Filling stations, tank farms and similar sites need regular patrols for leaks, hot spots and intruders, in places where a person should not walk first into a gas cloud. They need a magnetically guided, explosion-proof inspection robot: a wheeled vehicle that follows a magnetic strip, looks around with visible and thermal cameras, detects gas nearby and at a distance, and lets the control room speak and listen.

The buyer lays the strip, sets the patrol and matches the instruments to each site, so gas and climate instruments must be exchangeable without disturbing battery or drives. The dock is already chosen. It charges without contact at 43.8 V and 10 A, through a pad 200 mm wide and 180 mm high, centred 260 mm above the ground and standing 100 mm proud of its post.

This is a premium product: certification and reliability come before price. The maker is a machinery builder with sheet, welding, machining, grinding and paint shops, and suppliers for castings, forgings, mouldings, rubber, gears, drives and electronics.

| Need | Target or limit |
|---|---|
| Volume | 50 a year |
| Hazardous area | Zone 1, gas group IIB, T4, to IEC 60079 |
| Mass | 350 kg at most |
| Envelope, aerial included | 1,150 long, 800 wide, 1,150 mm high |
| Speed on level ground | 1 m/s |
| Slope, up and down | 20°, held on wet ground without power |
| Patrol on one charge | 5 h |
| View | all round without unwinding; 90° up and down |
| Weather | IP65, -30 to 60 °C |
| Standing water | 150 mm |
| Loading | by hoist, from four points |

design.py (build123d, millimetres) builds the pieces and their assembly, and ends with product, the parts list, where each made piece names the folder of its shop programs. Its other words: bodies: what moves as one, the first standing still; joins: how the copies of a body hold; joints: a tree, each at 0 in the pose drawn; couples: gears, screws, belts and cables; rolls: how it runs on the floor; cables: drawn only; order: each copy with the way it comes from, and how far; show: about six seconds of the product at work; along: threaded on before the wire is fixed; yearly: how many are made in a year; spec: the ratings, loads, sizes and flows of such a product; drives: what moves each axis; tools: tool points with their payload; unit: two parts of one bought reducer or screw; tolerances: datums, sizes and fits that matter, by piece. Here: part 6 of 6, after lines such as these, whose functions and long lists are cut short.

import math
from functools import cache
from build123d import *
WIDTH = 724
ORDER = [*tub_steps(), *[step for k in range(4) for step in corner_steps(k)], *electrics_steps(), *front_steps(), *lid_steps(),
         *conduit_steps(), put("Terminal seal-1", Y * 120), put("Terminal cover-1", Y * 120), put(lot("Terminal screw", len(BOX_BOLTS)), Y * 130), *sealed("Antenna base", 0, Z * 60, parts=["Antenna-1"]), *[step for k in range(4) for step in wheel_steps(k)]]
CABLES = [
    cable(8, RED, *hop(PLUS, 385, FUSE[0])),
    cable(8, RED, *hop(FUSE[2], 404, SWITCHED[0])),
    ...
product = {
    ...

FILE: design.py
    # Supply rails
    # The key switch turns the battery's output on and off. Cables of two or more cores carry their own returns.
    # 43.8 V, 10 A: receiver, terminal strip, charge diode, battery's charging port. The diode blocks the way back, so that with the key off and away from the dock nothing outside the tub is live.
    # 36 V, 80 A: battery, main fuse, contactor, fuse block (25 A a branch), four servo drives (15 A, 35 A peak).
    # 36 V, 15 A, ahead of the contactor: auxiliary fuse, 24 V converter and, from its input terminals, the heater; back to the negative bus in the fuse block.
    # 36 V, 3 A: the battery's heater output feeds the mat under it while the cells are below 5 C and it is switched on or docked; 55 W keep them 30 C above the tub.
    # 24 V, 12 A: converter, stop and distribution board, and from its fuses the motion controller, instruments, 12 V converter, head (2.3 A with its heaters; two ways of the slip ring, and four for the return) and safety relay.
    # 24 V, 5 A, behind the safety relay's first output: brakes, head motors (two ways of the slip ring) and precharge unit, which fills the drives' capacitors and then feeds the contactor's coil.
    # 12 V, 6 A: converter, computer, radio, Ethernet switch and, from the switch's terminals, the audio amplifier.
    # Each wheel motor and its encoder run from the servo drive beside them; the drives hang on the motion controller's CAN bus; the four brakes are fed by the board, and released by the controller through its switch.
    # At tow the key releases the brakes without the controller, as long as the safety relay is in. With a flat battery the wheel screws are taken out, and the wheels run free.
    # The radio reaches the antenna only through the coupler, whose output is intrinsically safe.
    # The stop button's two contacts hold the safety relay, whose other two outputs feed each drive's safe torque off: pressed, it cuts all six drives and the brakes close.
    # The relay pulls in again only at the key's reset position, and only if the contactor's mirror contact shows that it has opened.
    # The motion controller lights the beacon; speaker and microphone hang on the audio amplifier. The leads of beacon, microphone and head are plugged into the connector under the front lid.
    # Guide sensor, tag reader, obstacle sensor, gas detectors, probe and head board report to the motion controller by RS-485.
    # Each camera has its own two-pair Ethernet link and switch port: through the tilt shaft to the head board, over its video plug and four ways of the slip ring to the lid's connector.
    # The head board drives both steppers (2 A rms, off at rest), reads both encoders, and feeds cameras, lamp and laser through the hollow tilt shaft.
    # 24 V, 1.5 A, from a fuse of its own on the head board: both camera heaters and the laser's, each switched by its thermostat below 10 C. At -30 C they keep the housings near -10 C and the instruments above 0.
    "cables": CABLES,
    "order": ORDER,
    "show": [
        {"move": {"roll": 500}, "seconds": 1.5},
        {"move": {"pan": 75, "tilt": 45}, "seconds": 1.5},
        {"move": {"pan": -110, "tilt": -50}, "seconds": 2},
        {"move": {"pan": 0, "tilt": 0, "roll": 900}, "seconds": 1.5},
    ],
    "spec": {"size": [None, WIDTH, None], "grams": 350000, "volts": 36, "watts": 230, "run_hours": 5, "ip": 65, "celsius": [-30, 60], "hot": {"Heater-1": 70, "Heating mat-1": 45, "Camera heater-1": 60, "Camera heater-2": 60, "Laser heater-1": 45}},
}
